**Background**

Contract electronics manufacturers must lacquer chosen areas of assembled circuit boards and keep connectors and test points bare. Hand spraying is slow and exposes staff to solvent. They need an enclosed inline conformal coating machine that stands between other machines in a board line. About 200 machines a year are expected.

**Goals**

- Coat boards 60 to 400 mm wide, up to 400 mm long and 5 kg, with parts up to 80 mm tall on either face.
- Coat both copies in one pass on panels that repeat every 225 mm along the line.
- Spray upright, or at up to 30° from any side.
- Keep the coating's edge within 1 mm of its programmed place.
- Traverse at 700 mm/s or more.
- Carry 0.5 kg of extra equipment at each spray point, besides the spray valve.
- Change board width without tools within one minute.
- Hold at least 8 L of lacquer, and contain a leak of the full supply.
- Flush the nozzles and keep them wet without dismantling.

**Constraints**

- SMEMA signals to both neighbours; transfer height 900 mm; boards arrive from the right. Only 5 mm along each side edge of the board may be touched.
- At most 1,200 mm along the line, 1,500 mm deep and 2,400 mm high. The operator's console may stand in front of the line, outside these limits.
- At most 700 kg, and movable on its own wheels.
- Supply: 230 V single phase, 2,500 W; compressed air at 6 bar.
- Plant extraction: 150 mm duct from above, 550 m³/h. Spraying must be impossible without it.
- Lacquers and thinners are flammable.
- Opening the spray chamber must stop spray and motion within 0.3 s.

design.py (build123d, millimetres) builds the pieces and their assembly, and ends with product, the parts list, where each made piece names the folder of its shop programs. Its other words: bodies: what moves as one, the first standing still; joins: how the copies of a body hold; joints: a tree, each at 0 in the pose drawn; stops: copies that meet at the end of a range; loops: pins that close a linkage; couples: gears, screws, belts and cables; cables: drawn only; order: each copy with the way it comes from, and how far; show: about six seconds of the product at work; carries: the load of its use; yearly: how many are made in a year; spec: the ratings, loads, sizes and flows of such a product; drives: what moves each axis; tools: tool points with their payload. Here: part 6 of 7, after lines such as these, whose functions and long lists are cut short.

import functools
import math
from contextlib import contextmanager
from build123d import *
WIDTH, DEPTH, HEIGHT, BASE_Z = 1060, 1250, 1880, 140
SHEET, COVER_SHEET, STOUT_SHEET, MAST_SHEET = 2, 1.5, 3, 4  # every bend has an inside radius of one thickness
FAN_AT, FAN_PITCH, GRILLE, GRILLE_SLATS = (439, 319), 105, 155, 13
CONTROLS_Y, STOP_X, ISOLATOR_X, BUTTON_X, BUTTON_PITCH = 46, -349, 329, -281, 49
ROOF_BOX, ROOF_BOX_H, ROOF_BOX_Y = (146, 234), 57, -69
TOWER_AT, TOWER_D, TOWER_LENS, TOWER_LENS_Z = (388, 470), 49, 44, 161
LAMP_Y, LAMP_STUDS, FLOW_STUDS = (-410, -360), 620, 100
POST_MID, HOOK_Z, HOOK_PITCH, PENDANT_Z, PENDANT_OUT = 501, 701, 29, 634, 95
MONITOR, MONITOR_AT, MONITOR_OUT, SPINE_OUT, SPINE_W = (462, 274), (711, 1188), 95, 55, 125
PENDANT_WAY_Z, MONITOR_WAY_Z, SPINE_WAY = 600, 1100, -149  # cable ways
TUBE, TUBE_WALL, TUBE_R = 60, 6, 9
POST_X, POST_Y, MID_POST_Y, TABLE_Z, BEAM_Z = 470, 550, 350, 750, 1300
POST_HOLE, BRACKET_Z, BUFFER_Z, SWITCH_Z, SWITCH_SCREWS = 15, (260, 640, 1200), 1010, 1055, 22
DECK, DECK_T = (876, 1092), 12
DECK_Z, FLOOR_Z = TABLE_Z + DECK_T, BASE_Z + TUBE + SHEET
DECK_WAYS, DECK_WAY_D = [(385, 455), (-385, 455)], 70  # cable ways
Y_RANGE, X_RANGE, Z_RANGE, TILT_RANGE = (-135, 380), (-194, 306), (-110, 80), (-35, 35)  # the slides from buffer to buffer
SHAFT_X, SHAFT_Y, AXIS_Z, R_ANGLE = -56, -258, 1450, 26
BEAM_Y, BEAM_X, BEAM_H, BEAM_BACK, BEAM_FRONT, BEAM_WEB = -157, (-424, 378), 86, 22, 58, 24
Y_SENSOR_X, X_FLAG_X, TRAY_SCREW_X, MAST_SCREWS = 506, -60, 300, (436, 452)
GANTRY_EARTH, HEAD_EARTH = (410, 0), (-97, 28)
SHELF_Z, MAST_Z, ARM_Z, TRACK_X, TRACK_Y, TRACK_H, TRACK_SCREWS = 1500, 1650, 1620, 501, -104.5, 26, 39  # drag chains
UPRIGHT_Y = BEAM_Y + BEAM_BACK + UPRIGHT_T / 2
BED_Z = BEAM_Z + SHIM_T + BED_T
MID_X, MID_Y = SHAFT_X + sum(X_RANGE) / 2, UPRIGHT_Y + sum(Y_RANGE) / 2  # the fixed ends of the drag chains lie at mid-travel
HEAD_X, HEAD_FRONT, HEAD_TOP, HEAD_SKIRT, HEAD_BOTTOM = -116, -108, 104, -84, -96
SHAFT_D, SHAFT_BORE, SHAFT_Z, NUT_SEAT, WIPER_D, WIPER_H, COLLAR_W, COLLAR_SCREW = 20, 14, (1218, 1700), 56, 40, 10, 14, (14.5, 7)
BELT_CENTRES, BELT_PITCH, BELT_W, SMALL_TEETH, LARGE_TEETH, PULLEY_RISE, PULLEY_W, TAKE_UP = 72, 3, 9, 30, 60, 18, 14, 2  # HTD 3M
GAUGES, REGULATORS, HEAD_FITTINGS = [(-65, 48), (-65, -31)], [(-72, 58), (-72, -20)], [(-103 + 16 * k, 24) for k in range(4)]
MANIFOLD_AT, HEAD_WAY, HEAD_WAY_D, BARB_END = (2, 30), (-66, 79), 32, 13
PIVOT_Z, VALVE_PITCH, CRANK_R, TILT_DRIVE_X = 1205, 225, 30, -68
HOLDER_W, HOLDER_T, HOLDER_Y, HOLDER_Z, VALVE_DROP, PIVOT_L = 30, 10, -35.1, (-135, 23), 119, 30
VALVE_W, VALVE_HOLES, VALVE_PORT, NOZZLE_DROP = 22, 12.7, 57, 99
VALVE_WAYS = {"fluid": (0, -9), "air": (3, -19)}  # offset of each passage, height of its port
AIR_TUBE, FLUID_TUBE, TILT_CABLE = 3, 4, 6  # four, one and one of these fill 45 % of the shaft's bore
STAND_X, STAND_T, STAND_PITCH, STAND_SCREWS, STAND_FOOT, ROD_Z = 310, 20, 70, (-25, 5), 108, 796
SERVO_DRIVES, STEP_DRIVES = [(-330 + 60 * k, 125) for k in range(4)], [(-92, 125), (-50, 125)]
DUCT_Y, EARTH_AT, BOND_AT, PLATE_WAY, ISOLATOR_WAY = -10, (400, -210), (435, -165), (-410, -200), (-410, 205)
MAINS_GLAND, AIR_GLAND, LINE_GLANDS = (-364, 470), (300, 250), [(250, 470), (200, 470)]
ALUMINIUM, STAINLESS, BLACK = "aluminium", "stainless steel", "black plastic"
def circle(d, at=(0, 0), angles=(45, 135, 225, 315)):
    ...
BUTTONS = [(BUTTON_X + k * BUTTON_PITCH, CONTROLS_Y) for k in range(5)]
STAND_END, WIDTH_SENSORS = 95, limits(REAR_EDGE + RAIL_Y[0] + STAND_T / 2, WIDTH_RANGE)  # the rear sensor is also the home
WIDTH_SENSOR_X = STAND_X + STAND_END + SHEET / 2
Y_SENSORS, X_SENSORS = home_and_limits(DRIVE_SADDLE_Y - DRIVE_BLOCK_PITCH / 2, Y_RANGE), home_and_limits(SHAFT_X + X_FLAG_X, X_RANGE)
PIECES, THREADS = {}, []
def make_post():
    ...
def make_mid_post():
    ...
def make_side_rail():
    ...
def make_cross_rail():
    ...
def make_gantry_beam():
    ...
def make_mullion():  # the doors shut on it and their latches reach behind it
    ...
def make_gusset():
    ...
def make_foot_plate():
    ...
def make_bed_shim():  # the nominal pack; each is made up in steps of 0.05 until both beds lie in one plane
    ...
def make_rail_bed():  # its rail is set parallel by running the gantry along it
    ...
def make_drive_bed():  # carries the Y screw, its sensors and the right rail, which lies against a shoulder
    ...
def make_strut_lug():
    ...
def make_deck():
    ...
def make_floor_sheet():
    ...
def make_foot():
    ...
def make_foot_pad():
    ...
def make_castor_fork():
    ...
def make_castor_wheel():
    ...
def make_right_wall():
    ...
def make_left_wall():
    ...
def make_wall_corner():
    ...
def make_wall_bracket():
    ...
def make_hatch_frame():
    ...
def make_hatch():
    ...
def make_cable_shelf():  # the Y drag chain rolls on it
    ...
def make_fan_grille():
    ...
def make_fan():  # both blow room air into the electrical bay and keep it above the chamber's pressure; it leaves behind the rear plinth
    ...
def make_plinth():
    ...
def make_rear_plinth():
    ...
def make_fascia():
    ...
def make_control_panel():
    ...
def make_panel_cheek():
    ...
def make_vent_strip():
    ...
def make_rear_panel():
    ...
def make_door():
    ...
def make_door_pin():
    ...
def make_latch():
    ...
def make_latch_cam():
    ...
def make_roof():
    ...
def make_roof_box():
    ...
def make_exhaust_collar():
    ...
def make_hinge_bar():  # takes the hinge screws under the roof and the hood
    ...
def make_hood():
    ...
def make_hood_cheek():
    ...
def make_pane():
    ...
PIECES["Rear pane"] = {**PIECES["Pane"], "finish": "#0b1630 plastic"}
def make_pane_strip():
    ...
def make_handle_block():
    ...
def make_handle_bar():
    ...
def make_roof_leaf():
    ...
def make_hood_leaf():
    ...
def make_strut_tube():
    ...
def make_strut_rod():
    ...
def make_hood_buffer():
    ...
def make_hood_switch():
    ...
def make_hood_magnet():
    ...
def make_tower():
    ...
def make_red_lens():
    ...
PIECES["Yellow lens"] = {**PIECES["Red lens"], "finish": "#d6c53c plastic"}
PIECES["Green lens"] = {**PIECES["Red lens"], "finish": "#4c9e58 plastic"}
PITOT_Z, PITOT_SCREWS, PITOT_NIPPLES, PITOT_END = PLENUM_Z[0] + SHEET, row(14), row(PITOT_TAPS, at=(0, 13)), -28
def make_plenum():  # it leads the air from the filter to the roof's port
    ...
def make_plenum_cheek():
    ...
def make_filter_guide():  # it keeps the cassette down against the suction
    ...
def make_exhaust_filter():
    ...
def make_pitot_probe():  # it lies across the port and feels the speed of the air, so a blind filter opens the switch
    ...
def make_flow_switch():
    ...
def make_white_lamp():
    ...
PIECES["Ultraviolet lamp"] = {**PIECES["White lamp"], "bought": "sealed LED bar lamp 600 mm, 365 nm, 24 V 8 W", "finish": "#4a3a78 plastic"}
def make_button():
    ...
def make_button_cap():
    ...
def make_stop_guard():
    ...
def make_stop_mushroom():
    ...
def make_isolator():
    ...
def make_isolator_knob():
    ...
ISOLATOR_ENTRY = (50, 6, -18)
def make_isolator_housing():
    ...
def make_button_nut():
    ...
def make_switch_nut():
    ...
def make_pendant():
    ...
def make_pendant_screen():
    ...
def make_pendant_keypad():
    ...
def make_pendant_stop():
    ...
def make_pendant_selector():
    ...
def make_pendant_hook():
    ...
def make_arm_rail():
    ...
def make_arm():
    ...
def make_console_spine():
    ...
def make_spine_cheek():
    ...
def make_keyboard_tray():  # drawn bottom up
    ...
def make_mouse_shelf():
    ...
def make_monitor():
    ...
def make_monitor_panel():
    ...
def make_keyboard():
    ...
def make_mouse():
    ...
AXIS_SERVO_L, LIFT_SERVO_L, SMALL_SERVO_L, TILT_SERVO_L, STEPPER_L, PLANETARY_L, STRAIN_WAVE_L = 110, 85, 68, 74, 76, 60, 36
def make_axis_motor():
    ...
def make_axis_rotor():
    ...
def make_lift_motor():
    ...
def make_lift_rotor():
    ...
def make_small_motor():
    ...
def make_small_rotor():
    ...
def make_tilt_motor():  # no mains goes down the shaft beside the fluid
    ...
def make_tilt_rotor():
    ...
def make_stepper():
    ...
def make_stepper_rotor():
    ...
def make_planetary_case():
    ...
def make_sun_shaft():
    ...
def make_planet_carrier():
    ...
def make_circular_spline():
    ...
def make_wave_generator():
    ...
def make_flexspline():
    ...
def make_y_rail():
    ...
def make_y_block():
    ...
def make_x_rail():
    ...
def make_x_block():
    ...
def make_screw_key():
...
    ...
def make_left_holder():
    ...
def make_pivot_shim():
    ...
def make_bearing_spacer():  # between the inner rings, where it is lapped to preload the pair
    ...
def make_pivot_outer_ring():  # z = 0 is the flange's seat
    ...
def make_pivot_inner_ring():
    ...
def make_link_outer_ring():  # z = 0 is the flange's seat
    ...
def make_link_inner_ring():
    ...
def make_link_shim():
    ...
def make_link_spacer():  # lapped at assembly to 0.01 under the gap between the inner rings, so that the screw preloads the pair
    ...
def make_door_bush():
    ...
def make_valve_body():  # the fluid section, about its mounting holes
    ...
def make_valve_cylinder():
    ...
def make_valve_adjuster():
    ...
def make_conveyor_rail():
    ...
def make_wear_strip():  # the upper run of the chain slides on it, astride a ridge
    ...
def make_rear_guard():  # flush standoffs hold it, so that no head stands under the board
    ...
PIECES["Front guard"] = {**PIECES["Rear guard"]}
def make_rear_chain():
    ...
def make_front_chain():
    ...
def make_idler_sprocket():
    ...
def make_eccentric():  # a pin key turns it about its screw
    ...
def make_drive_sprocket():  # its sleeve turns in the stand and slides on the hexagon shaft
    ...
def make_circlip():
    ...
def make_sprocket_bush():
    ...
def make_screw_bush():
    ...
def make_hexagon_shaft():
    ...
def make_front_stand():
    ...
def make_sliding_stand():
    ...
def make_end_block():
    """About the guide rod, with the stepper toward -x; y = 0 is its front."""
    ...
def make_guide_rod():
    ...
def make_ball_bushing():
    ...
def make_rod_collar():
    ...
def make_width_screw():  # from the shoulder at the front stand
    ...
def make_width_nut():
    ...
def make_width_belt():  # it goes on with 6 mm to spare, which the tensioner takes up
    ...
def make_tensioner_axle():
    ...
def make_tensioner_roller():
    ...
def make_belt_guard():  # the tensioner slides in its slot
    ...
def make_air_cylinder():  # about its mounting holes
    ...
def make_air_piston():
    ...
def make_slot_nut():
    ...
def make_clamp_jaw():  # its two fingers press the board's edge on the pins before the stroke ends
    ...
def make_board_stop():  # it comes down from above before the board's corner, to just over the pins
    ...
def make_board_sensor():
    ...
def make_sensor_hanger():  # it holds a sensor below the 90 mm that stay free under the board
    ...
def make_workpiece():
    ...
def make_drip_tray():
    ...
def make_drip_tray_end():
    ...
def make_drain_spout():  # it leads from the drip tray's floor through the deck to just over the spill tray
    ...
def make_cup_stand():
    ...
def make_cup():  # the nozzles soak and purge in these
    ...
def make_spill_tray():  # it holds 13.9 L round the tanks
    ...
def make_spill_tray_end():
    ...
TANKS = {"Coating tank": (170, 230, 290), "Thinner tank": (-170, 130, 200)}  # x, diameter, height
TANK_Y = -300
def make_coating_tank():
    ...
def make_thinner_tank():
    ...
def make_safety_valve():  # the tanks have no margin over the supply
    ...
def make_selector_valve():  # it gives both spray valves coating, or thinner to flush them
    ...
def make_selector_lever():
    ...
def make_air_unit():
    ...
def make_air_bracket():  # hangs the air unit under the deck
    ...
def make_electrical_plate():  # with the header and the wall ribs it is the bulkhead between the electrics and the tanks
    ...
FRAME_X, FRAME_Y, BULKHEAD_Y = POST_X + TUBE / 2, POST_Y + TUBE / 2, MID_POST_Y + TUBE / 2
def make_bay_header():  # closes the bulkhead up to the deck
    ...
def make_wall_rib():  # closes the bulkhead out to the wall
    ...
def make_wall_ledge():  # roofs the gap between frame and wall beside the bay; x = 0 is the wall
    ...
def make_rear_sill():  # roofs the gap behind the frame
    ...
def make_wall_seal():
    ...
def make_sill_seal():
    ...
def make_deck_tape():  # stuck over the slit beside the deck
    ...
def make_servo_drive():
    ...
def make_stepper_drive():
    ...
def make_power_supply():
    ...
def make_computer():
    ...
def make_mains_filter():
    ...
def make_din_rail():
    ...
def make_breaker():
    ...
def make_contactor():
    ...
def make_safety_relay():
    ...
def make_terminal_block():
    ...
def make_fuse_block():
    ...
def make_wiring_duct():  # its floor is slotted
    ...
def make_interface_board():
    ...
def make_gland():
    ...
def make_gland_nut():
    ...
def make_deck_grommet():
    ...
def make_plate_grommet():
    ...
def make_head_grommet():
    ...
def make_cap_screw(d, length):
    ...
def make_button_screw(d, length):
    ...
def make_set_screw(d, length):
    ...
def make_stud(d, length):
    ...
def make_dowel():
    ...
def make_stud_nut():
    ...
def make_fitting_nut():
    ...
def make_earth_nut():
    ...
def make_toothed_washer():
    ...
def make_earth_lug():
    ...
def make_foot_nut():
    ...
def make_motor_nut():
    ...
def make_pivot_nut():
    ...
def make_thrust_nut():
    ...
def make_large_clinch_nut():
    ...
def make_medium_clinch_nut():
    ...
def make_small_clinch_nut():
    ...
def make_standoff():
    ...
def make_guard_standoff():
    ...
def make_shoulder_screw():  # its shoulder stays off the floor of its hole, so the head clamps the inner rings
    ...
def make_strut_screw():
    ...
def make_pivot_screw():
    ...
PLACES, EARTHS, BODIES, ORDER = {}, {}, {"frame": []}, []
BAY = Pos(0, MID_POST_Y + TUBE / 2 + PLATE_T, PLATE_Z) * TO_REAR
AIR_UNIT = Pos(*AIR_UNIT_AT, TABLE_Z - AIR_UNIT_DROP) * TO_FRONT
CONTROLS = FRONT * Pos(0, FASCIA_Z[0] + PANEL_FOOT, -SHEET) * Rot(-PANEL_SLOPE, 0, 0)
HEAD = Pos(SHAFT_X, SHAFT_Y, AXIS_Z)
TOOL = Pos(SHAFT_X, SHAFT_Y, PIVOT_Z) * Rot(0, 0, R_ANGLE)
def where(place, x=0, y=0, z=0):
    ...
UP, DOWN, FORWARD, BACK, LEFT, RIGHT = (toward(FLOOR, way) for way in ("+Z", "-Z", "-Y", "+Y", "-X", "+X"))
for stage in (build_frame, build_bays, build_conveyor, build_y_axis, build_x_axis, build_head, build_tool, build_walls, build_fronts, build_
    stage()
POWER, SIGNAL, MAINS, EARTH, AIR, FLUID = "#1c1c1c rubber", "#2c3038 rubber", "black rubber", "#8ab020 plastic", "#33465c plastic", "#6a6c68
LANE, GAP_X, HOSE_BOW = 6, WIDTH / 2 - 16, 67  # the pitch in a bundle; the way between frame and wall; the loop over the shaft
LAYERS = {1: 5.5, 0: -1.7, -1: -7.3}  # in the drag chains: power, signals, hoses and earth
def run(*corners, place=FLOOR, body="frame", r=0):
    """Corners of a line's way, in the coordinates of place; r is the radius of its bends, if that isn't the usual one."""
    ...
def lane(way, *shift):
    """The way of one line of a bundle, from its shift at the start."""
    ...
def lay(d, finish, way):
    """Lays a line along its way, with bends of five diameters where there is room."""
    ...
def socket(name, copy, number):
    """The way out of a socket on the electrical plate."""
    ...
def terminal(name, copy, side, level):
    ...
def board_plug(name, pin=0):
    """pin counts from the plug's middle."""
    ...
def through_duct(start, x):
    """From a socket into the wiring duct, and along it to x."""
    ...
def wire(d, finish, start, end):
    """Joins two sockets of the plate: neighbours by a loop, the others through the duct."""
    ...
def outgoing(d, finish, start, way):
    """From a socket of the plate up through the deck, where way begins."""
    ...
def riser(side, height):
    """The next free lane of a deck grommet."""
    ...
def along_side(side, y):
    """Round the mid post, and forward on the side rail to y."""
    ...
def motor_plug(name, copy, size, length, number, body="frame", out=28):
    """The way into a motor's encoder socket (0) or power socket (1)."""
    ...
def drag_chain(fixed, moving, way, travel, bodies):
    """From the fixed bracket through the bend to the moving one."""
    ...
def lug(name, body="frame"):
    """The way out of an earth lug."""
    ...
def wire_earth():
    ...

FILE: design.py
def wire_bay():
    x, y = MAINS_GLAND
    inlet = terminal("Terminal block", 0, -1, -1)[0][1]
    lay(9, MAINS, run((x, DEPTH / 2 + 200, 5), (x, y, 5), (x, y, inlet.Z), inlet))
    wire(7, MAINS, terminal("Terminal block", 0, -1, 1), terminal("Breaker", 0, -1, 1))
    wire(7, MAINS, terminal("Breaker", 0, 1, -1), terminal("Terminal block", 1, 1, -1))
    wire(7, MAINS, terminal("Terminal block", 1, -1, -1), socket("Mains filter", 0, 0))
    way, entry = where(BAY, *ISOLATOR_WAY), where(PLACES["Isolator housing"][0], *ISOLATOR_ENTRY)
    start = through_duct(terminal("Terminal block", 1, 1, -1), way[0])
    lay(10, MAINS, start + run((way[0], way[1] + 90, start[-1][1].Z), (way[0], way[1] + 90, way[2]), (way[0], -FRAME_Y - 10, way[2]))
        + run((way[0], *entry[1:]), (ISOLATOR_X + 8, *entry[1:]), r=30))
    wire(7, MAINS, socket("Mains filter", 0, 1), terminal("Contactor", 0, 1, 1))
    wire(6, MAINS, terminal("Contactor", 0, -1, 1), socket("Power supply", 0, 0))
    wire(7, MAINS, terminal("Contactor", 0, 1, -1), terminal("Contactor", 1, -1, -1))
    wire(7, MAINS, terminal("Contactor", 1, 1, 1), terminal("Terminal block", 1, 1, 1))
    wire(6, POWER, socket("Power supply", 0, 1), terminal("Fuse block", 0, -1, 1))
    for k in range(len(SERVO_DRIVES)):
        wire(6, MAINS, terminal("Terminal block", 1, -1, 1), socket("Servo drive", k, 0))
        wire(5, SIGNAL, terminal("Safety relay", 0, 1, -1), socket("Servo drive", k, 4))  # quick stop, and both channels of safe torque off
        wire(5, SIGNAL, socket("Servo drive", k, 3), socket("Servo drive", k + 1, 3) if k + 1 < len(SERVO_DRIVES) else socket("Computer", 0, 0))
    low_volts = terminal("Fuse block", 0, 1, 1)
    for load in (socket("Computer", 0, 5), terminal("Safety relay", 0, 1, 1), board_plug("supply")):
        wire(5, POWER, low_volts, load)
    for k in range(2):
        wire(5, POWER, terminal("Safety relay", 0, -1, 1), socket("Stepper drive", k, 0))
        wire(4, SIGNAL, socket("Computer", 0, 2), socket("Stepper drive", k, 0))
        wire(3, SIGNAL, terminal("Safety relay", 0, 1, -1), terminal("Contactor", k, 2 * k - 1, -1))
    wire(4, SIGNAL, socket("Computer", 0, 4), terminal("Safety relay", 0, -1, -1))  # the pendant's stop button
    wire(4, POWER, board_plug("interlock", -1), terminal("Safety relay", 0, 1, 1))
    wire(7, "grey plastic", socket("Computer", 0, 1), board_plug("card"))
    for side in (-1, 1):
        fan = (FAN_AT[0], FAN_AT[1] + 59)
        lay(4.5, POWER, through_duct(low_volts, side * POST_X) + run((side * POST_X, *fan), (side * (WIDTH / 2 - SHEET - 25), *fan)))
    for name, gland in zip(("upstream", "downstream"), LINE_GLANDS):
        lay(6, SIGNAL, board_plug(name) + run((*gland, FLOOR_Z + 60), (*gland, BASE_Z - 30)))
    (x, _, z), end = where(BAY, *PLATE_WAY), where(AIR_UNIT, -95, 0, 30)
    to_air_unit = run((x, BAY.position.Y + 100, z), (x, 300, z), (-400, 300, z), (-400, 300, end[2]), (-400, *end[1:]), end)
    for plug, shift in ((board_plug("guarded"), 3), (board_plug("inputs", 1.5), -3)):
        lay(5, SIGNAL, plug + lane(to_air_unit, 0, 0, shift))


HOSE_Z = TABLE_Z - TUBE - 18


def air_outlet(number):
    """Out of the air unit's underside, back under its bracket and up to the level at which the hoses cross."""
    x, y, z = where(AIR_UNIT, (-85, -70, -55, 55, 70, 85)[number], -22, 30)
    return run((x, y, z), (x, y, z - 35), (x, y + 80, z - 35), (x, y + 80, HOSE_Z), (x, -160 + 7 * number, HOSE_Z))


def tank_port(name, side):
    """Up from a tank's air port (-1) or fluid port (1)."""
    x, d, height = TANKS[name]
    return run((x + side * d / 4, TANK_Y, FLOOR_Z + 21 + height), (x + side * d / 4, TANK_Y, 600 + 20 * side))


def selector_port(side, level):
    """Back from an inlet (level -1) or the outlet (1) of the selector valve."""
    return run(*[(10 * side, 10 * level, z) for z in (-37, -85)], place=PLACES["Selector valve"][0])


def wire_deck():
    gap, (x, y), inlet = GAP_X, AIR_GLAND, where(AIR_UNIT, 95, 0, 30)
    lay(8, AIR, run((x, y, BASE_Z - 30), (x, y, inlet[2]), (-60, y, inlet[2]), (-60, *inlet[1:]), inlet))
    for k, name in enumerate(TANKS):
        start, port = air_outlet(k), tank_port(name, -1)
        lay(4, AIR, start + run((port[1][1].X, start[-1][1].Y, HOSE_Z), (port[1][1].X, TANK_Y, HOSE_Z)) + port[:1])
        lay(4, FLUID, tank_port(name, 1) + selector_port(1 - 2 * k, -1)[::-1])
    over = DECK_Z + 19  # between the drip tray's rim and the guide rods
    for k, (cylinder, (y, z)) in enumerate(zip(PLACES["Air cylinder"], ((-400, ROD_Z + 48), (-420, ROD_Z + 48), (350, over)))):
        start, port, rise = air_outlet(k + 2), where(cylinder, 0, 7.5, -25), min(y, 290)
        way = run((gap, start[-1][1].Y, HOSE_Z), (gap, rise, HOSE_Z), (gap, rise, z)) + (run((380, rise, z), (310, y, z), (180, y, z), (180, -30, z)) if y > 0 else [])
        lay(4, AIR, start + way + run((*port[:2], z), port, body="rear rail" if y > 0 else "frame"))
    for k, y in enumerate(WIDTH_SENSORS):
        x, z = DECK[0] / 2 - 3 - 4 * k, DECK_Z + 4
        outgoing(3, SIGNAL, board_plug("inputs", 4.5 + k), riser(1, DECK_Z + 30) + run((x, 400, DECK_Z + 30), (x, 330, z), (x, y, z), (WIDTH_SENSOR_X + 4, y, z)))
    for k, side in enumerate((-1, 1)):
        for number, finish in enumerate((SIGNAL, POWER)):
            outgoing(5, finish, socket("Stepper drive", k, 2 - number), riser(side, ROD_Z + 65) + motor_plug("Stepper", k, 57, STEPPER_L, number))
    pendant = run((0, -34, -31), (0, -74, -31), (-105, -74, -31), (-105, 55, -31), (-55, 55, -31), place=PLACES["Pendant"][0] * Pos(0, 0, -28), body="pendant")[1:]
    outgoing(4, SIGNAL, socket("Computer", 0, 4), along_side(-1, -400) + run((-gap, -490, TABLE_Z + 5), (-gap, -490, PENDANT_WAY_Z), (-gap, -580, PENDANT_WAY_Z), (-POST_MID, -604, PENDANT_WAY_Z), (-POST_MID, -666, PENDANT_WAY_Z))
             + pendant + run((-31, 55, -59), place=PLACES["Pendant"][0], body="pendant"))
    spine = MONITOR_AT[1] + SPINE_WAY
    outgoing(4, SIGNAL, socket("Computer", 0, 3), along_side(1, -400) + run((gap, -495, TABLE_Z + 5), (gap, -495, MONITOR_WAY_Z), (gap, -580, MONITOR_WAY_Z), (POST_MID, -606, MONITOR_WAY_Z), (POST_MID, -665, MONITOR_WAY_Z))
             + run((POST_MID, -665, spine - 12), (POST_MID + 70, -643, spine - 12), (MONITOR_AT[0], -643, spine - 3), (MONITOR_AT[0], -688, spine - 3), (MONITOR_AT[0], -688, MONITOR_AT[1] - 80), body="console"))
    switch = POST_X - POST_HOLE - 8
    outgoing(4, SIGNAL, terminal("Safety relay", 0, -1, -1), along_side(1, -505) + run((POST_X, -505, SWITCH_Z), (switch - 25, -505, SWITCH_Z), (switch - 25, -595, SWITCH_Z), (switch, -595, SWITCH_Z)))

    def behind(x, depth):
        return along_side(-1, -508) + run((x, -508, DECK_Z + 8)) + run((x, CONTROLS_Y, -depth - 12), (x, CONTROLS_Y, -depth), place=CONTROLS)
    outgoing(5, SIGNAL, terminal("Safety relay", 0, -1, -1), behind(STOP_X, 42))
    outgoing(5, SIGNAL, board_plug("inputs", -5.5), behind(BUTTON_X, 30))
    outgoing(4, SIGNAL, terminal("Safety relay", 0, -1, -1), behind(BUTTONS[-1][0], 30))  # reset
    for a, b in zip(BUTTONS, BUTTONS[1:]):
        lay(4.5, SIGNAL, run((a[0] + 4, a[1], -30), (a[0] + 4, a[1], -50), (b[0] - 4, b[1], -50), (b[0] - 4, b[1], -30), place=CONTROLS))
    for k, sensor in enumerate(PLACES["Board sensor"]):
        x, y, z = where(sensor, 0, -12, 5)
        way = run((-POST_X, y + 50, over), (x, y + 50, over)) if abs(x) < STAND_X else []
        outgoing(3, SIGNAL, board_plug("inputs", k - 1.5), along_side(1 if x > 0 else -1, -200) + way + run((x, y + 20, z), (x, y, z)))


def wire_roof():
    under = HEIGHT - 15
    loads = [(socket("Servo drive", 0, 2 - k), 6, (SIGNAL, POWER)[k], BED_Z + 112, motor_plug("Axis motor", 0, 60, AXIS_SERVO_L, k, out=36)) for k in range(2)]
    for k, y in enumerate(Y_SENSORS):
        x, z = WIDTH / 2 - 5, BED_Z + 4
        loads.append((socket("Servo drive", 0, 3), 3, SIGNAL, z + 8 - 4 * k, run((x, POST_Y - 15, z + 8 - 4 * k), (x, y, z), (Y_SENSOR_X + 4, y, z))))
    loads.append((board_plug("lamps", -1.5), 5, SIGNAL, under - 40, run((*TOWER_AT, under - 40), (*TOWER_AT, HEIGHT))))
    loads.append((board_plug("interlock", 1), 4, SIGNAL, under, run((325, ROOF_BOX_Y, under), (0, ROOF_BOX_Y, under), where(PLACES["Flow switch"][0], z=-48))))
    loads += [(board_plug(("lamps", "guarded")[k], 1), 4, POWER, under, run((340 - 7 * k, y, under), (290, y, under))) for k, y in enumerate(LAMP_Y)]
    beside = ROOF_BOX_Y + 10  # the flow switch's contacts in both channels of the safety relay
    loads.append((terminal("Safety relay", 0, -1, -1), 4, SIGNAL, under, run((318, beside, under), (10, beside, under), where(PLACES["Flow switch"][0], 10, 10, -48))))
    for x, z in PITOT_NIPPLES:  # total and static pressure
        tap, end = where(PLACES["Flow switch"][0], x, 35.5, -36), where(PLACES["Pitot probe"][0], x, PITOT_END, z)
        lay(4, AIR, run(tap, (x, 10, tap[2]), (x, 10, end[2]), end))
    for k, (start, d, finish, top, way) in enumerate(loads):
        x = 380 - LANE * k
        outgoing(d, finish, start, riser(1, DECK_Z + 60) + run((x, POST_Y - 15, DECK_Z + 160), (x, POST_Y - 15, top)) + way)

def wire_gantry():
    shelf, mast, tray, arm = SHELF_Z + SHEET + TRACK_H / 2, MAST_Z - TRACK_H / 2, AXIS_Z + BEAM_H / 2 + COVER_SHEET + TRACK_H / 2, ARM_Z - TRACK_H / 2
    (x, y), rear = DECK_WAYS[0], POST_Y - 15
    descent = run((TRACK_X, 380, shelf), (TRACK_X, rear, shelf), (x + 18, rear, shelf), (x + 18, rear, DECK_Z + 160), (x + 18, y, DECK_Z + 60), (x + 18, y, DECK_Z))
    y_chain = drag_chain((TRACK_X, MID_Y, shelf), (TRACK_X, UPRIGHT_Y, mast), FORWARD, Y_RANGE[1] - Y_RANGE[0], ("frame", "gantry"))
    x_chain = drag_chain((MID_X, TRACK_Y, tray), (SHAFT_X, TRACK_Y, arm), LEFT, X_RANGE[1] - X_RANGE[0], ("gantry", "head"))
    for side in (-1, 1):
        lay(7, BLACK, lane(y_chain[1:-1], side * TRACK_SCREWS / 2, 0, 0))
        lay(7, BLACK, lane(x_chain[1:-1], 0, side * TRACK_SCREWS / 2, 0))
    turn = run((TRACK_X, -55, mast), (410, -55, mast), body="gantry")
    to_tray = y_chain + turn + run((350, TRACK_Y, mast), (280, TRACK_Y, mast), (280, TRACK_Y, tray), body="gantry")
    to_head = to_tray + x_chain

    def cable(d, finish, start, column, layer, trunk, rest):
        shift = (LANE * column, 0, LAYERS[layer])
        outgoing(d, finish, start, lane(descent, *shift)[::-1] + lane(trunk, *shift) + rest)

    def hose(d, finish, start, column, rest):
        x, ahead, y, z = GAP_X, 300 + 8 * column, 485 + 8 * column, start[-1][1].Z
        climb = run((x, start[-1][1].Y, z), (x, ahead, z), (x, ahead, 1100 - 8 * column), (x, y, 1100 - 8 * column), (x, y, BED_Z + 40), (TRACK_X + LANE * column, y, shelf + LAYERS[-1]))
        lay(d, finish, start + climb + lane(to_head, LANE * column, 0, LAYERS[-1]) + rest)  # it rises ahead of the bulkhead, clear of the electrical bay

    def in_head(*corners):
        return run(*corners, place=HEAD, body="head")

    def into_head(column, layer, y):
        """From the cable arm through the grommet, as far as y."""
        (x, z), level = HEAD_WAY, arm - AXIS_Z
        return lane(in_head((x, y, z), (x, 85, z), (x, 85, level), (60, 85, level), (60, TRACK_Y - SHAFT_Y, level), (25, TRACK_Y - SHAFT_Y, level)), LANE * column, 0, LANE * layer)[-2::-1]

    def down_shaft(d, angle, drop):
        """Over the top of the shaft, through its bore and out under the hub."""
        (x, y), = circle(SHAFT_BORE - d - 1.4, angles=[angle])
        return run((x, y, SHAFT_Z[1] + HOSE_BOW - PIVOT_Z), (x, y, -drop), place=TOOL, body="shaft")

    def on_tool(*corners):
        return run(*corners, place=TOOL, body="shaft")
    bow = SHAFT_Z[1] + HOSE_BOW - AXIS_Z
    for k, (finish, sizes, columns) in enumerate(((SIGNAL, (5.5, 5.5, 5.5), (-2, -1, 0)), (POWER, (6.5, 8, 6.5), (-2, -0.75, 0.5)))):
        cable(sizes[0], finish, socket("Servo drive", 1, 2 - k), columns[0], k, y_chain + turn + run((410, -253, mast), (410, -253, AXIS_Z), body="gantry"), motor_plug("Axis motor", 1, 60, AXIS_SERVO_L, k, "gantry", 32))
        cable(sizes[1], finish, socket("Servo drive", 2, 2 - k), columns[1], k, to_head, into_head(1.3 * k, 0.5, -BELT_CENTRES) + motor_plug("Lift motor", 0, 60, LIFT_SERVO_L, k, "head", 27 - 4 * k))
        cable(sizes[2], finish, socket("Servo drive", 3, 2 - k), columns[2], k, to_head, into_head(-1.1, 1 - 1.1 * k, -52 - 6 * k) + motor_plug("Small motor", 0, 40, SMALL_SERVO_L, k, "head", 23 + 6 * k))

    def to_bow(x, column):
        """From the end of the X chain up to the loop over the shaft."""
        y = TRACK_Y - SHAFT_Y + LANE * column
        return in_head((x, y, arm - AXIS_Z), (x, y - 60, bow))
    wire(4, SIGNAL, socket("Computer", 0, 2), terminal("Safety relay", 0, -1, 1))  # the bus pair of the tilt cable
    cable(TILT_CABLE, POWER, terminal("Safety relay", 0, -1, 1), 1.75, 1, to_head, to_bow(52, 1.75) + down_shaft(TILT_CABLE, 90, 54) + motor_plug("Tilt motor", 0, 40, TILT_SERVO_L, 0, "shaft", 25))
    earth = terminal("Terminal block", 0, 1, -1)
    cable(3, EARTH, earth, -2, -1, y_chain + turn, lug("gantry", "gantry")[::-1])
    cable(3, EARTH, earth, -1, -1, to_head, into_head(-1, -1, HEAD_EARTH[1] - 2) + lug("head", "head")[::-1])
    wire(4, POWER, board_plug("brake"), terminal("Safety relay", 0, -1, 1))
    wire(4, POWER, terminal("Safety relay", 0, -1, -1), socket("Servo drive", 2, 1))
    box = PLACES["Junction box"][0]
    cable(5, SIGNAL, socket("Servo drive", 1, 3), 1, 0, to_tray + x_chain[:2], run((40, 4, 12), place=box, body="gantry"))
    for k, sensor in enumerate(PLACES["Axis sensor"][-3:]):
        (x, y, z), (plug_x, plug_y, plug_z) = where(sensor, z=4), where(box, 12 * k - 17, 12, 28)
        lay(3, SIGNAL, run((x, y + 4, z), (x, y + 40 + 5 * k, z), (plug_x, y + 40 + 5 * k, z), (plug_x, plug_y + 25, z), (plug_x, plug_y + 25, plug_z), (plug_x, plug_y, plug_z), body="gantry"))
    wall, (manifold_y, manifold_z) = HEAD_X + COVER_SHEET, MANIFOLD_AT
    for plug, d, layer in ((board_plug("spray"), 5, 0), (board_plug("inputs", 3), 4, -1)):  # the solenoids; the two pressure switches
        way = in_head(*[(x, y, manifold_z - 15 - LANE * layer) for x, y in ((HEAD_WAY[0], -64), (wall + 14, -50), (wall + 14, manifold_y - 28))])
        cable(d, SIGNAL, plug, 2, layer, to_head, into_head(0, -0.5 - 2 * layer, -64) + way)
    upper, lower = REGULATORS
    hose(4, AIR, air_outlet(5), 0, into_head(1, -0.5, upper[0]) + in_head((HEAD_WAY[0] + LANE, upper[0], upper[1] - 10), (wall + 28, upper[0], upper[1] - 10)))
    lay(4, AIR, in_head((wall + 14, upper[0], upper[1] - 14), (wall + 14, lower[0], lower[1] + 14)))
    for (y, z), (gauge_x, gauge_z), side in zip(REGULATORS, GAUGES, (1, -1)):
        inlet = [(wall + 5, manifold_y - 28, z)] if side > 0 else [(wall + 5, manifold_y, z), (wall + 5, manifold_y, manifold_z - 35)]
        lay(4, AIR, in_head((wall + 5, y + 14, z), *inlet))
        lay(3, AIR, in_head((wall + 28, y + 8, z - 4), (gauge_x, y + 8, gauge_z + 6), (gauge_x, HEAD_FRONT + 24, gauge_z + 6)))
        lay(3, SIGNAL, in_head((gauge_x - 10, HEAD_FRONT + 24, gauge_z - 10 * side), (gauge_x - 10, -52, gauge_z - 10 * side), (wall + 14, -48, manifold_z - 12 + 6 * side), (wall + 14, manifold_y - 28, manifold_z - 12 + 6 * side)))
    for k, (x, y) in enumerate(HEAD_FITTINGS):
        port, level = (wall + 5, manifold_y - 20 + 12 * k), (manifold_z + 35 + HEAD_TOP - BARB_END) / 2
        lay(4, AIR, in_head((*port, manifold_z + 35), (*port, level), (x, y, level), (x, y, HEAD_TOP - BARB_END)))

    def from_tee(port, drop):
        return run((*TEE_PORTS[port], -TEE_DROP), (*TEE_PORTS[port], -drop), place=PLACES["Fluid tee"][0], body="shaft")
    hose(FLUID_TUBE, FLUID, selector_port(0, 1), 1, to_bow(62, 1) + down_shaft(FLUID_TUBE, 270, 42) + from_tee(0, 42)[::-1])
    for k, (name, side) in enumerate((("left", -1), ("right", 1))):
        body, holder, valve = f"{name} holder", PLACES[f"{name.capitalize()} holder"][0], PLACES["Valve body"][k]
        trigger, atomiser = (in_head((*spot, HEAD_TOP + 7), (*spot, bow)) for spot in HEAD_FITTINGS[2 * k:2 * k + 2])
        x = side * VALVE_PITCH / 2
        top = [(side * HOLDER_PORT[0], y, z) for y, z in ((28, 58), (HOLDER_PORT[1], 58), (HOLDER_PORT[1], HOLDER_Z[1] + 7))]
        lay(AIR_TUBE, AIR, trigger + down_shaft(AIR_TUBE, 90 - 80 * side, 44) + on_tool((x + side * HOLDER_PORT[0], -5, -44)) + run(*top, place=holder, body=body))
        lay(AIR_TUBE, AIR, run((0, -1, 7), (0, 22, 7), place=PLACES["Elbow fitting"][3 * k], body=body) + run((0, 22, 7), (0, -1, 7), place=PLACES["Elbow fitting"][3 * k + 1], body=body))

        def to_valve(level, drop):
            """Behind the holder, and past it into the valve's elbow."""
            out = VALVE_W / 2 + 7
            return on_tool((x, -12, -drop)) + run((out, side * (34 - level / 2), level), (out, -side, level), place=valve, body=body)
        lay(AIR_TUBE, AIR, atomiser + down_shaft(AIR_TUBE, 270 + 55 * side, 52) + to_valve(VALVE_WAYS["air"][1], 52))
        lay(FLUID_TUBE, FLUID, from_tee(1 + k, 47) + to_valve(VALVE_WAYS["fluid"][1], 47))


for stage in (wire_bay, wire_deck, wire_roof, wire_gantry, wire_earth):
    stage()

if __name__ == "__main__":
    assembly = Compound(children=[
        *[place * make_gantry_beam() for place in PLACES["Gantry beam"]],  # Gantry beam
        *[place * make_post() for place in PLACES["Post"]],  # Post
        *[place * make_mid_post() for place in PLACES["Mid post"]],  # Mid post
        *[place * make_side_rail() for place in PLACES["Side rail"]],  # Side rail
        *[place * make_gusset() for place in PLACES["Gusset"]],  # Gusset
        *[place * make_foot_plate() for place in PLACES["Foot plate"]],  # Foot plate
        *[place * make_strut_lug() for place in PLACES["Strut lug"]],  # Strut lug
        *[place * make_cross_rail() for place in PLACES["Cross rail"]],  # Cross rail
        PLACES["Bay header"][0] * make_bay_header(),  # Bay header-1
        *[place * make_wall_seal() for place in PLACES["Wall seal"]],  # Wall seal
        PLACES["Sill seal"][0] * make_sill_seal(),  # Sill seal-1
        *[place * make_castor_fork() for place in PLACES["Castor fork"]],  # Castor fork
        *[place * make_castor_wheel() for place in PLACES["Castor wheel"]],  # Castor wheel
        *[place * make_foot() for place in PLACES["Foot"]],  # Foot
        *[place * make_foot_pad() for place in PLACES["Foot pad"]],  # Foot pad
        *[place * make_foot_nut() for place in PLACES["Foot nut"]],  # Foot nut
        *[place * make_toothed_washer() for place in PLACES["Toothed washer"]],  # Toothed washer
        *[place * make_earth_lug() for place in PLACES["Earth lug"]],  # Earth lug
        PLACES["Floor sheet"][0] * make_floor_sheet(),  # Floor sheet-1
        *[place * make_gland() for place in PLACES["Gland"]],  # Gland
        *[place * make_gland_nut() for place in PLACES["Gland nut"]],  # Gland nut
        PLACES["Electrical plate"][0] * make_electrical_plate(),  # Electrical plate-1
        *[place * make_standoff() for place in PLACES["Standoff"]],  # Standoff
        *[place * make_earth_nut() for place in PLACES["Earth nut"]],  # Earth nut
        PLACES["Plate grommet"][0] * make_plate_grommet(),  # Plate grommet-1
        PLACES["Wiring duct"][0] * make_wiring_duct(),  # Wiring duct-1
        PLACES["Din rail"][0] * make_din_rail(),  # Din rail-1
        *[place * make_servo_drive() for place in PLACES["Servo drive"]],  # Servo drive
        *[place * make_stepper_drive() for place in PLACES["Stepper drive"]],  # Stepper drive
        PLACES["Power supply"][0] * make_power_supply(),  # Power supply-1
        PLACES["Computer"][0] * make_computer(),  # Computer-1
        PLACES["Mains filter"][0] * make_mains_filter(),  # Mains filter-1
        PLACES["Breaker"][0] * make_breaker(),  # Breaker-1
        *[place * make_contactor() for place in PLACES["Contactor"]],  # Contactor
        PLACES["Safety relay"][0] * make_safety_relay(),  # Safety relay-1
        *[place * make_terminal_block() for place in PLACES["Terminal block"]],  # Terminal block
        PLACES["Fuse block"][0] * make_fuse_block(),  # Fuse block-1
        PLACES["Interface board"][0] * make_interface_board(),  # Interface board-1
        PLACES["Spill tray"][0] * make_spill_tray(),  # Spill tray-1
        *[place * make_spill_tray_end() for place in PLACES["Spill tray end"]],  # Spill tray end
        PLACES["Coating tank"][0] * make_coating_tank(),  # Coating tank-1
        PLACES["Thinner tank"][0] * make_thinner_tank(),  # Thinner tank-1
        *[place * make_safety_valve() for place in PLACES["Safety valve"]],  # Safety valve
        *[place * make_mullion() for place in PLACES["Mullion"]],  # Mullion
        PLACES["Deck"][0] * make_deck(),  # Deck-1
        *[place * make_deck_grommet() for place in PLACES["Deck grommet"]],  # Deck grommet
        *[place * make_deck_tape() for place in PLACES["Deck tape"]],  # Deck tape
        PLACES["Air bracket"][0] * make_air_bracket(),  # Air bracket-1
        PLACES["Air unit"][0] * make_air_unit(),  # Air unit-1
        PLACES["Selector valve"][0] * make_selector_valve(),  # Selector valve-1
        PLACES["Selector lever"][0] * make_selector_lever(),  # Selector lever-1
        PLACES["Drip tray"][0] * make_drip_tray(),  # Drip tray-1
        *[place * make_drip_tray_end() for place in PLACES["Drip tray end"]],  # Drip tray end
        PLACES["Drain spout"][0] * make_drain_spout(),  # Drain spout-1
        *[place * make_axis_sensor() for place in PLACES["Axis sensor"]],  # Axis sensor
        *[place * make_front_stand() for place in PLACES["Front stand"]],  # Front stand
        *[place * make_screw_bush() for place in PLACES["Screw bush"]],  # Screw bush
        *[place * make_sprocket_bush() for place in PLACES["Sprocket bush"]],  # Sprocket bush
        *[place * make_drive_sprocket() for place in PLACES["Drive sprocket"]],  # Drive sprocket
        *[place * make_circlip() for place in PLACES["Circlip"]],  # Circlip
        *[place * make_guide_rod() for place in PLACES["Guide rod"]],  # Guide rod
        *[place * make_rod_collar() for place in PLACES["Rod collar"]],  # Rod collar
        *[place * make_sliding_stand() for place in PLACES["Sliding stand"]],  # Sliding stand
        *[place * make_ball_bushing() for place in PLACES["Ball bushing"]],  # Ball bushing
        *[place * make_width_nut() for place in PLACES["Width nut"]],  # Width nut
        *[place * make_width_screw() for place in PLACES["Width screw"]],  # Width screw
        *[place * make_small_pulley() for place in PLACES["Small pulley"]],  # Small pulley
        *[place * make_thrust_nut() for place in PLACES["Thrust nut"]],  # Thrust nut
        PLACES["Hexagon shaft"][0] * make_hexagon_shaft(),  # Hexagon shaft-1
        PLACES["Transport coupling"][0] * make_transport_coupling(),  # Transport coupling-1
        *[place * make_end_block() for place in PLACES["End block"]],  # End block
        *[place * make_stepper() for place in PLACES["Stepper"]],  # Stepper
        *[place * make_stepper_rotor() for place in PLACES["Stepper rotor"]],  # Stepper rotor
        *[place * make_y_flag() for place in PLACES["Y flag"]],  # Y flag
        PLACES["Width coupling"][0] * make_width_coupling(),  # Width coupling-1
        PLACES["Width belt"][0] * make_width_belt(),  # Width belt-1
        PLACES["Belt guard"][0] * make_belt_guard(),  # Belt guard-1
        PLACES["Tensioner axle"][0] * make_tensioner_axle(),  # Tensioner axle-1
        PLACES["Tensioner roller"][0] * make_tensioner_roller(),  # Tensioner roller-1
        *[place * make_conveyor_rail() for place in PLACES["Conveyor rail"]],  # Conveyor rail
        *[place * make_slot_nut() for place in PLACES["Slot nut"]],  # Slot nut
        *[place * make_air_cylinder() for place in PLACES["Air cylinder"]],  # Air cylinder
        *[place * make_air_piston() for place in PLACES["Air piston"]],  # Air piston
        *[place * make_clamp_jaw() for place in PLACES["Clamp jaw"]],  # Clamp jaw
        PLACES["Board stop"][0] * make_board_stop(),  # Board stop-1
        *[place * make_sensor_hanger() for place in PLACES["Sensor hanger"]],  # Sensor hanger
        *[place * make_small_clinch_nut() for place in PLACES["Small clinch nut"]],  # Small clinch nut
        *[place * make_board_sensor() for place in PLACES["Board sensor"]],  # Board sensor
        *[place * make_idler_sprocket() for place in PLACES["Idler sprocket"]],  # Idler sprocket
        *[place * make_eccentric() for place in PLACES["Eccentric"]],  # Eccentric
        *[place * make_wear_strip() for place in PLACES["Wear strip"]],  # Wear strip
        PLACES["Front chain"][0] * make_front_chain(),  # Front chain-1
        PLACES["Front guard"][0] * make_rear_guard(),  # Front guard-1
        *[place * make_guard_standoff() for place in PLACES["Guard standoff"]],  # Guard standoff
        PLACES["Rear chain"][0] * make_rear_chain(),  # Rear chain-1
        PLACES["Rear guard"][0] * make_rear_guard(),  # Rear guard-1
        PLACES["Workpiece"][0] * make_workpiece(),  # Workpiece-1
        PLACES["Cup stand"][0] * make_cup_stand(),  # Cup stand-1
        *[place * make_cup() for place in PLACES["Cup"]],  # Cup
        *[place * make_bed_shim() for place in PLACES["Bed shim"]],  # Bed shim
        PLACES["Rail bed"][0] * make_rail_bed(),  # Rail bed-1
        *[place * make_y_rail() for place in PLACES["Y rail"]],  # Y rail
        *[place * make_y_block() for place in PLACES["Y block"]],  # Y block
        PLACES["Drive bed"][0] * make_drive_bed(),  # Drive bed-1
        PLACES["Motor bracket"][0] * make_motor_bracket(),  # Motor bracket-1
        PLACES["Support riser"][0] * make_support_riser(),  # Support riser-1
        PLACES["Left upright"][0] * make_left_upright(),  # Left upright-1
        *[place * make_dowel() for place in PLACES["Dowel"]],  # Dowel
        PLACES["Saddle"][0] * make_saddle(),  # Saddle-1
        PLACES["Drive upright"][0] * make_drive_upright(),  # Drive upright-1
        PLACES["Drive saddle"][0] * make_drive_saddle(),  # Drive saddle-1
        PLACES["Y screw"][0] * make_y_screw(),  # Y screw-1
        PLACES["Y nut"][0] * make_y_nut(),  # Y nut-1
        *[place * make_end_buffer() for place in PLACES["End buffer"]],  # End buffer
        *[place * make_floating_outer_ring() for place in PLACES["Floating outer ring"]],  # Floating outer ring
        *[place * make_floating_inner_ring() for place in PLACES["Floating inner ring"]],  # Floating inner ring
        *[place * make_retaining_clip() for place in PLACES["Retaining clip"]],  # Retaining clip
        *[place * make_floating_support() for place in PLACES["Floating support"]],  # Floating support
        *[place * make_fixed_support() for place in PLACES["Fixed support"]],  # Fixed support
        *[place * make_fixed_bearing() for place in PLACES["Fixed bearing"]],  # Fixed bearing
        *[place * make_lock_nut() for place in PLACES["Lock nut"]],  # Lock nut
        *[place * make_screw_key() for place in PLACES["Screw key"]],  # Screw key
        *[place * make_servo_coupling() for place in PLACES["Servo coupling"]],  # Servo coupling
        *[place * make_axis_motor() for place in PLACES["Axis motor"]],  # Axis motor
        *[place * make_axis_rotor() for place in PLACES["Axis rotor"]],  # Axis rotor
        PLACES["X beam"][0] * make_x_beam(),  # X beam-1
        *[place * make_x_rail() for place in PLACES["X rail"]],  # X rail
        PLACES["X carriage"][0] * make_x_carriage(),  # X carriage-1
        *[place * make_x_block() for place in PLACES["X block"]],  # X block
        PLACES["X screw"][0] * make_x_screw(),  # X screw-1
        PLACES["X nut"][0] * make_x_nut(),  # X nut-1
        PLACES["End plate"][0] * make_end_plate(),  # End plate-1
        PLACES["Motor plate"][0] * make_motor_plate(),  # Motor plate-1
        PLACES["Cover strip"][0] * make_cover_strip(),  # Cover strip-1
        PLACES["Cable tray"][0] * make_cable_tray(),  # Cable tray-1
        *[place * make_chain_bracket() for place in PLACES["Chain bracket"]],  # Chain bracket
        PLACES["Junction box"][0] * make_junction_box(),  # Junction box-1
        PLACES["Cable mast"][0] * make_cable_mast(),  # Cable mast-1
        PLACES["Head housing"][0] * make_head_housing(),  # Head housing-1
        PLACES["Housing cover"][0] * make_housing_cover(),  # Housing cover-1
        PLACES["Top plate"][0] * make_top_plate(),  # Top plate-1
        PLACES["Bottom plate"][0] * make_bottom_plate(),  # Bottom plate-1
        PLACES["Nut ring"][0] * make_nut_ring(),  # Nut ring-1
        PLACES["Screw nut"][0] * make_screw_nut(),  # Screw nut-1
        PLACES["Spline shaft"][0] * make_spline_shaft(),  # Spline shaft-1
        *[place * make_nut_pulley() for place in PLACES["Nut pulley"]],  # Nut pulley
        PLACES["Upper wiper"][0] * make_upper_wiper(),  # Upper wiper-1
        PLACES["Spline nut ring"][0] * make_nut_ring(),  # Spline nut ring-1
        PLACES["Spline nut"][0] * make_spline_nut(),  # Spline nut-1
        PLACES["Lower wiper"][0] * make_lower_wiper(),  # Lower wiper-1
        PLACES["Lift motor"][0] * make_lift_motor(),  # Lift motor-1
        PLACES["Lift rotor"][0] * make_lift_rotor(),  # Lift rotor-1
        *[place * make_motor_nut() for place in PLACES["Motor nut"]],  # Motor nut
        PLACES["Lift pulley"][0] * make_lift_pulley(),  # Lift pulley-1
        *[place * make_head_belt() for place in PLACES["Head belt"]],  # Head belt
        PLACES["Planetary case"][0] * make_planetary_case(),  # Planetary case-1
        PLACES["Sun shaft"][0] * make_sun_shaft(),  # Sun shaft-1
        PLACES["Planet carrier"][0] * make_planet_carrier(),  # Planet carrier-1
        PLACES["Small motor"][0] * make_small_motor(),  # Small motor-1
        PLACES["Small rotor"][0] * make_small_rotor(),  # Small rotor-1
        PLACES["Belt cover"][0] * make_belt_cover(),  # Belt cover-1
        PLACES["X flag"][0] * make_x_flag(),  # X flag-1
        PLACES["Head cover"][0] * make_head_cover(),  # Head cover-1
        PLACES["Head grommet"][0] * make_head_grommet(),  # Head grommet-1
        *[place * make_bulkhead_fitting() for place in PLACES["Bulkhead fitting"]],  # Bulkhead fitting
        *[place * make_fitting_nut() for place in PLACES["Fitting nut"]],  # Fitting nut
        *[place * make_regulator() for place in PLACES["Regulator"]],  # Regulator
        *[place * make_switch_nut() for place in PLACES["Switch nut"]],  # Switch nut
        *[place * make_pressure_gauge() for place in PLACES["Pressure gauge"]],  # Pressure gauge
        PLACES["Valve manifold"][0] * make_valve_manifold(),  # Valve manifold-1
        PLACES["Cable arm"][0] * make_cable_arm(),  # Cable arm-1
        *[place * make_stop_collar() for place in PLACES["Stop collar"]],  # Stop collar
        PLACES["Shaft cap"][0] * make_shaft_cap(),  # Shaft cap-1
        PLACES["Crossbar"][0] * make_crossbar(),  # Crossbar-1
        *[place * make_pivot_outer_ring() for place in PLACES["Pivot outer ring"]],  # Pivot outer ring
        *[place * make_pivot_inner_ring() for place in PLACES["Pivot inner ring"]],  # Pivot inner ring
        *[place * make_bearing_spacer() for place in PLACES["Bearing spacer"]],  # Bearing spacer
        PLACES["Left holder"][0] * make_left_holder(),  # Left holder-1
        *[place * make_pivot_screw() for place in PLACES["Pivot screw"]],  # Pivot screw
        *[place * make_pivot_shim() for place in PLACES["Pivot shim"]],  # Pivot shim
        *[place * make_straight_fitting() for place in PLACES["Straight fitting"]],  # Straight fitting
        *[place * make_elbow_fitting() for place in PLACES["Elbow fitting"]],  # Elbow fitting
        *[place * make_pivot_nut() for place in PLACES["Pivot nut"]],  # Pivot nut
        *[place * make_valve_body() for place in PLACES["Valve body"]],  # Valve body
        *[place * make_valve_cylinder() for place in PLACES["Valve cylinder"]],  # Valve cylinder
        *[place * make_valve_adjuster() for place in PLACES["Valve adjuster"]],  # Valve adjuster
        *[place * make_fluid_elbow() for place in PLACES["Fluid elbow"]],  # Fluid elbow
        PLACES["Right holder"][0] * make_right_holder(),  # Right holder-1
        PLACES["Tilt bracket"][0] * make_tilt_bracket(),  # Tilt bracket-1
        PLACES["Circular spline"][0] * make_circular_spline(),  # Circular spline-1
        PLACES["Wave generator"][0] * make_wave_generator(),  # Wave generator-1
        PLACES["Flexspline"][0] * make_flexspline(),  # Flexspline-1
        PLACES["Tilt motor"][0] * make_tilt_motor(),  # Tilt motor-1
        PLACES["Tilt rotor"][0] * make_tilt_rotor(),  # Tilt rotor-1
        PLACES["Tilt crank"][0] * make_tilt_crank(),  # Tilt crank-1
        PLACES["Tie link"][0] * make_tie_link(),  # Tie link-1
        *[place * make_link_outer_ring() for place in PLACES["Link outer ring"]],  # Link outer ring
        *[place * make_link_inner_ring() for place in PLACES["Link inner ring"]],  # Link inner ring
        *[place * make_link_spacer() for place in PLACES["Link spacer"]],  # Link spacer
        *[place * make_link_shim() for place in PLACES["Link shim"]],  # Link shim
        *[place * make_shoulder_screw() for place in PLACES["Shoulder screw"]],  # Shoulder screw
        PLACES["Fluid tee"][0] * make_fluid_tee(),  # Fluid tee-1
        PLACES["Tool hub"][0] * make_tool_hub(),  # Tool hub-1
        PLACES["Hub bush"][0] * make_hub_bush(),  # Hub bush-1
        PLACES["Left wall"][0] * make_left_wall(),  # Left wall-1
        *[place * make_medium_clinch_nut() for place in PLACES["Medium clinch nut"]],  # Medium clinch nut
        *[place * make_wall_corner() for place in PLACES["Wall corner"]],  # Wall corner
        *[place * make_wall_ledge() for place in PLACES["Wall ledge"]],  # Wall ledge
        *[place * make_wall_rib() for place in PLACES["Wall rib"]],  # Wall rib
        *[place * make_hatch_frame() for place in PLACES["Hatch frame"]],  # Hatch frame
        *[place * make_wall_bracket() for place in PLACES["Wall bracket"]],  # Wall bracket
        *[place * make_large_clinch_nut() for place in PLACES["Large clinch nut"]],  # Large clinch nut
        *[place * make_fan_grille() for place in PLACES["Fan grille"]],  # Fan grille
        *[place * make_fan() for place in PLACES["Fan"]],  # Fan
        *[place * make_hatch() for place in PLACES["Hatch"]],  # Hatch
        PLACES["Right wall"][0] * make_right_wall(),  # Right wall-1
        PLACES["Cable shelf"][0] * make_cable_shelf(),  # Cable shelf-1
        PLACES["Plinth"][0] * make_plinth(),  # Plinth-1
        *[place * make_door_bush() for place in PLACES["Door bush"]],  # Door bush
        *[place * make_door() for place in PLACES["Door"]],  # Door
        *[place * make_door_pin() for place in PLACES["Door pin"]],  # Door pin
        *[place * make_latch() for place in PLACES["Latch"]],  # Latch
        *[place * make_latch_cam() for place in PLACES["Latch cam"]],  # Latch cam
        PLACES["Fascia"][0] * make_fascia(),  # Fascia-1
        PLACES["Control panel"][0] * make_control_panel(),  # Control panel-1

        *[place * make_panel_cheek() for place in PLACES["Panel cheek"]],  # Panel cheek
        PLACES["Stop guard"][0] * make_stop_guard(),  # Stop guard-1
        PLACES["Stop mushroom"][0] * make_stop_mushroom(),  # Stop mushroom-1
        PLACES["Isolator"][0] * make_isolator(),  # Isolator-1
        PLACES["Isolator knob"][0] * make_isolator_knob(),  # Isolator knob-1
        *[place * make_button() for place in PLACES["Button"]],  # Button
        *[place * make_button_cap() for place in PLACES["Button cap"]],  # Button cap
        *[place * make_button_nut() for place in PLACES["Button nut"]],  # Button nut
        PLACES["Isolator housing"][0] * make_isolator_housing(),  # Isolator housing-1
        PLACES["Rear plinth"][0] * make_rear_plinth(),  # Rear plinth-1
        *[place * make_vent_strip() for place in PLACES["Vent strip"]],  # Vent strip
        PLACES["Rear sill"][0] * make_rear_sill(),  # Rear sill-1
        PLACES["Rear panel"][0] * make_rear_panel(),  # Rear panel-1
        PLACES["Rear pane"][0] * make_pane(),  # Rear pane-1
        *[place * make_pane_strip() for place in PLACES["Pane strip"]],  # Pane strip
        *[place * make_stud_nut() for place in PLACES["Stud nut"]],  # Stud nut
        PLACES["Roof"][0] * make_roof(),  # Roof-1
        *[place * make_hinge_bar() for place in PLACES["Hinge bar"]],  # Hinge bar
        PLACES["Exhaust collar"][0] * make_exhaust_collar(),  # Exhaust collar-1
        PLACES["Plenum"][0] * make_plenum(),  # Plenum-1
        *[place * make_plenum_cheek() for place in PLACES["Plenum cheek"]],  # Plenum cheek
        *[place * make_filter_guide() for place in PLACES["Filter guide"]],  # Filter guide
        PLACES["Roof box"][0] * make_roof_box(),  # Roof box-1
        PLACES["Flow switch"][0] * make_flow_switch(),  # Flow switch-1
        PLACES["Pitot probe"][0] * make_pitot_probe(),  # Pitot probe-1
        PLACES["White lamp"][0] * make_white_lamp(),  # White lamp-1
        PLACES["Ultraviolet lamp"][0] * make_white_lamp(),  # Ultraviolet lamp-1
        PLACES["Tower"][0] * make_tower(),  # Tower-1
        PLACES["Green lens"][0] * make_red_lens(),  # Green lens-1
        PLACES["Yellow lens"][0] * make_red_lens(),  # Yellow lens-1
        PLACES["Red lens"][0] * make_red_lens(),  # Red lens-1
        PLACES["Exhaust filter"][0] * make_exhaust_filter(),  # Exhaust filter-1
        *[place * make_hood_buffer() for place in PLACES["Hood buffer"]],  # Hood buffer
        PLACES["Hood switch"][0] * make_hood_switch(),  # Hood switch-1
        PLACES["Hood"][0] * make_hood(),  # Hood-1
        *[place * make_hood_cheek() for place in PLACES["Hood cheek"]],  # Hood cheek
        PLACES["Pane"][0] * make_pane(),  # Pane-1
        PLACES["Handle bar"][0] * make_handle_bar(),  # Handle bar-1
        *[place * make_handle_block() for place in PLACES["Handle block"]],  # Handle block
        PLACES["Hood magnet"][0] * make_hood_magnet(),  # Hood magnet-1
        *[place * make_strut_rod() for place in PLACES["Strut rod"]],  # Strut rod
        *[place * make_strut_tube() for place in PLACES["Strut tube"]],  # Strut tube
        *[place * make_strut_screw() for place in PLACES["Strut screw"]],  # Strut screw
        *[place * make_roof_leaf() for place in PLACES["Roof leaf"]],  # Roof leaf
        *[place * make_hood_leaf() for place in PLACES["Hood leaf"]],  # Hood leaf
        PLACES["Pendant hook"][0] * make_pendant_hook(),  # Pendant hook-1
        PLACES["Pendant"][0] * make_pendant(),  # Pendant-1
        PLACES["Pendant screen"][0] * make_pendant_screen(),  # Pendant screen-1
        PLACES["Pendant keypad"][0] * make_pendant_keypad(),  # Pendant keypad-1
        PLACES["Pendant stop"][0] * make_pendant_stop(),  # Pendant stop-1
        PLACES["Pendant selector"][0] * make_pendant_selector(),  # Pendant selector-1
        PLACES["Arm rail"][0] * make_arm_rail(),  # Arm rail-1
        PLACES["Arm"][0] * make_arm(),  # Arm-1
        PLACES["Console spine"][0] * make_console_spine(),  # Console spine-1
        *[place * make_spine_cheek() for place in PLACES["Spine cheek"]],  # Spine cheek
        PLACES["Keyboard tray"][0] * make_keyboard_tray(),  # Keyboard tray-1
        PLACES["Mouse shelf"][0] * make_mouse_shelf(),  # Mouse shelf-1
        PLACES["Monitor"][0] * make_monitor(),  # Monitor-1
        PLACES["Monitor panel"][0] * make_monitor_panel(),  # Monitor panel-1
        PLACES["Keyboard"][0] * make_keyboard(),  # Keyboard-1
        PLACES["Mouse"][0] * make_mouse(),  # Mouse-1
        *[place * make_button_screw(3, 10) for place in PLACES["Button screw M3x10"]],  # Button screw M3x10
        *[place * make_button_screw(3, 6) for place in PLACES["Button screw M3x6"]],  # Button screw M3x6
        *[place * make_button_screw(3, 8) for place in PLACES["Button screw M3x8"]],  # Button screw M3x8
        *[place * make_button_screw(4, 10) for place in PLACES["Button screw M4x10"]],  # Button screw M4x10
        *[place * make_button_screw(4, 12) for place in PLACES["Button screw M4x12"]],  # Button screw M4x12
        *[place * make_button_screw(4, 6) for place in PLACES["Button screw M4x6"]],  # Button screw M4x6
        *[place * make_button_screw(4, 8) for place in PLACES["Button screw M4x8"]],  # Button screw M4x8
        *[place * make_button_screw(5, 12) for place in PLACES["Button screw M5x12"]],  # Button screw M5x12
        *[place * make_button_screw(5, 25) for place in PLACES["Button screw M5x25"]],  # Button screw M5x25
        *[place * make_button_screw(5, 8) for place in PLACES["Button screw M5x8"]],  # Button screw M5x8
        *[place * make_button_screw(6, 10) for place in PLACES["Button screw M6x10"]],  # Button screw M6x10
        *[place * make_button_screw(6, 12) for place in PLACES["Button screw M6x12"]],  # Button screw M6x12
        *[place * make_button_screw(6, 8) for place in PLACES["Button screw M6x8"]],  # Button screw M6x8
        *[place * make_cap_screw(3, 10) for place in PLACES["Cap screw M3x10"]],  # Cap screw M3x10
        *[place * make_cap_screw(3, 12) for place in PLACES["Cap screw M3x12"]],  # Cap screw M3x12
        *[place * make_cap_screw(4, 10) for place in PLACES["Cap screw M4x10"]],  # Cap screw M4x10
        *[place * make_cap_screw(4, 12) for place in PLACES["Cap screw M4x12"]],  # Cap screw M4x12
        *[place * make_cap_screw(4, 16) for place in PLACES["Cap screw M4x16"]],  # Cap screw M4x16
        *[place * make_cap_screw(4, 20) for place in PLACES["Cap screw M4x20"]],  # Cap screw M4x20
        *[place * make_cap_screw(4, 25) for place in PLACES["Cap screw M4x25"]],  # Cap screw M4x25
        *[place * make_cap_screw(4, 30) for place in PLACES["Cap screw M4x30"]],  # Cap screw M4x30
        *[place * make_cap_screw(4, 45) for place in PLACES["Cap screw M4x45"]],  # Cap screw M4x45
        *[place * make_cap_screw(5, 12) for place in PLACES["Cap screw M5x12"]],  # Cap screw M5x12
        *[place * make_cap_screw(5, 16) for place in PLACES["Cap screw M5x16"]],  # Cap screw M5x16
        *[place * make_cap_screw(5, 20) for place in PLACES["Cap screw M5x20"]],  # Cap screw M5x20
        *[place * make_cap_screw(5, 25) for place in PLACES["Cap screw M5x25"]],  # Cap screw M5x25
        *[place * make_cap_screw(5, 65) for place in PLACES["Cap screw M5x65"]],  # Cap screw M5x65
        *[place * make_cap_screw(5, 70) for place in PLACES["Cap screw M5x70"]],  # Cap screw M5x70
        *[place * make_cap_screw(6, 10) for place in PLACES["Cap screw M6x10"]],  # Cap screw M6x10
        *[place * make_cap_screw(6, 12) for place in PLACES["Cap screw M6x12"]],  # Cap screw M6x12
        *[place * make_cap_screw(6, 16) for place in PLACES["Cap screw M6x16"]],  # Cap screw M6x16
        *[place * make_cap_screw(6, 20) for place in PLACES["Cap screw M6x20"]],  # Cap screw M6x20
        *[place * make_cap_screw(6, 25) for place in PLACES["Cap screw M6x25"]],  # Cap screw M6x25
        *[place * make_cap_screw(6, 30) for place in PLACES["Cap screw M6x30"]],  # Cap screw M6x30
        *[place * make_cap_screw(6, 40) for place in PLACES["Cap screw M6x40"]],  # Cap screw M6x40
        *[place * make_cap_screw(6, 50) for place in PLACES["Cap screw M6x50"]],  # Cap screw M6x50
        *[place * make_cap_screw(8, 16) for place in PLACES["Cap screw M8x16"]],  # Cap screw M8x16
        *[place * make_cap_screw(8, 25) for place in PLACES["Cap screw M8x25"]],  # Cap screw M8x25
        *[place * make_set_screw(4, 5) for place in PLACES["Set screw M4x5"]],  # Set screw M4x5
        *[place * make_set_screw(4, 6) for place in PLACES["Set screw M4x6"]],  # Set screw M4x6
        *[place * make_set_screw(5, 16) for place in PLACES["Set screw M5x16"]],  # Set screw M5x16
        *[place * make_set_screw(5, 6) for place in PLACES["Set screw M5x6"]],  # Set screw M5x6
        *[place * make_stud(4, 12) for place in PLACES["Stud M4x12"]],  # Stud M4x12
        *[place * make_stud(4, 15) for place in PLACES["Stud M4x15"]],  # Stud M4x15
        *[place * make_stud(6, 12) for place in PLACES["Stud M6x12"]],  # Stud M6x12
    ])

product = {
    "name": "Inline conformal coating machine",
    "yearly": 200,

    "pieces": PIECES,
    "bodies": BODIES,
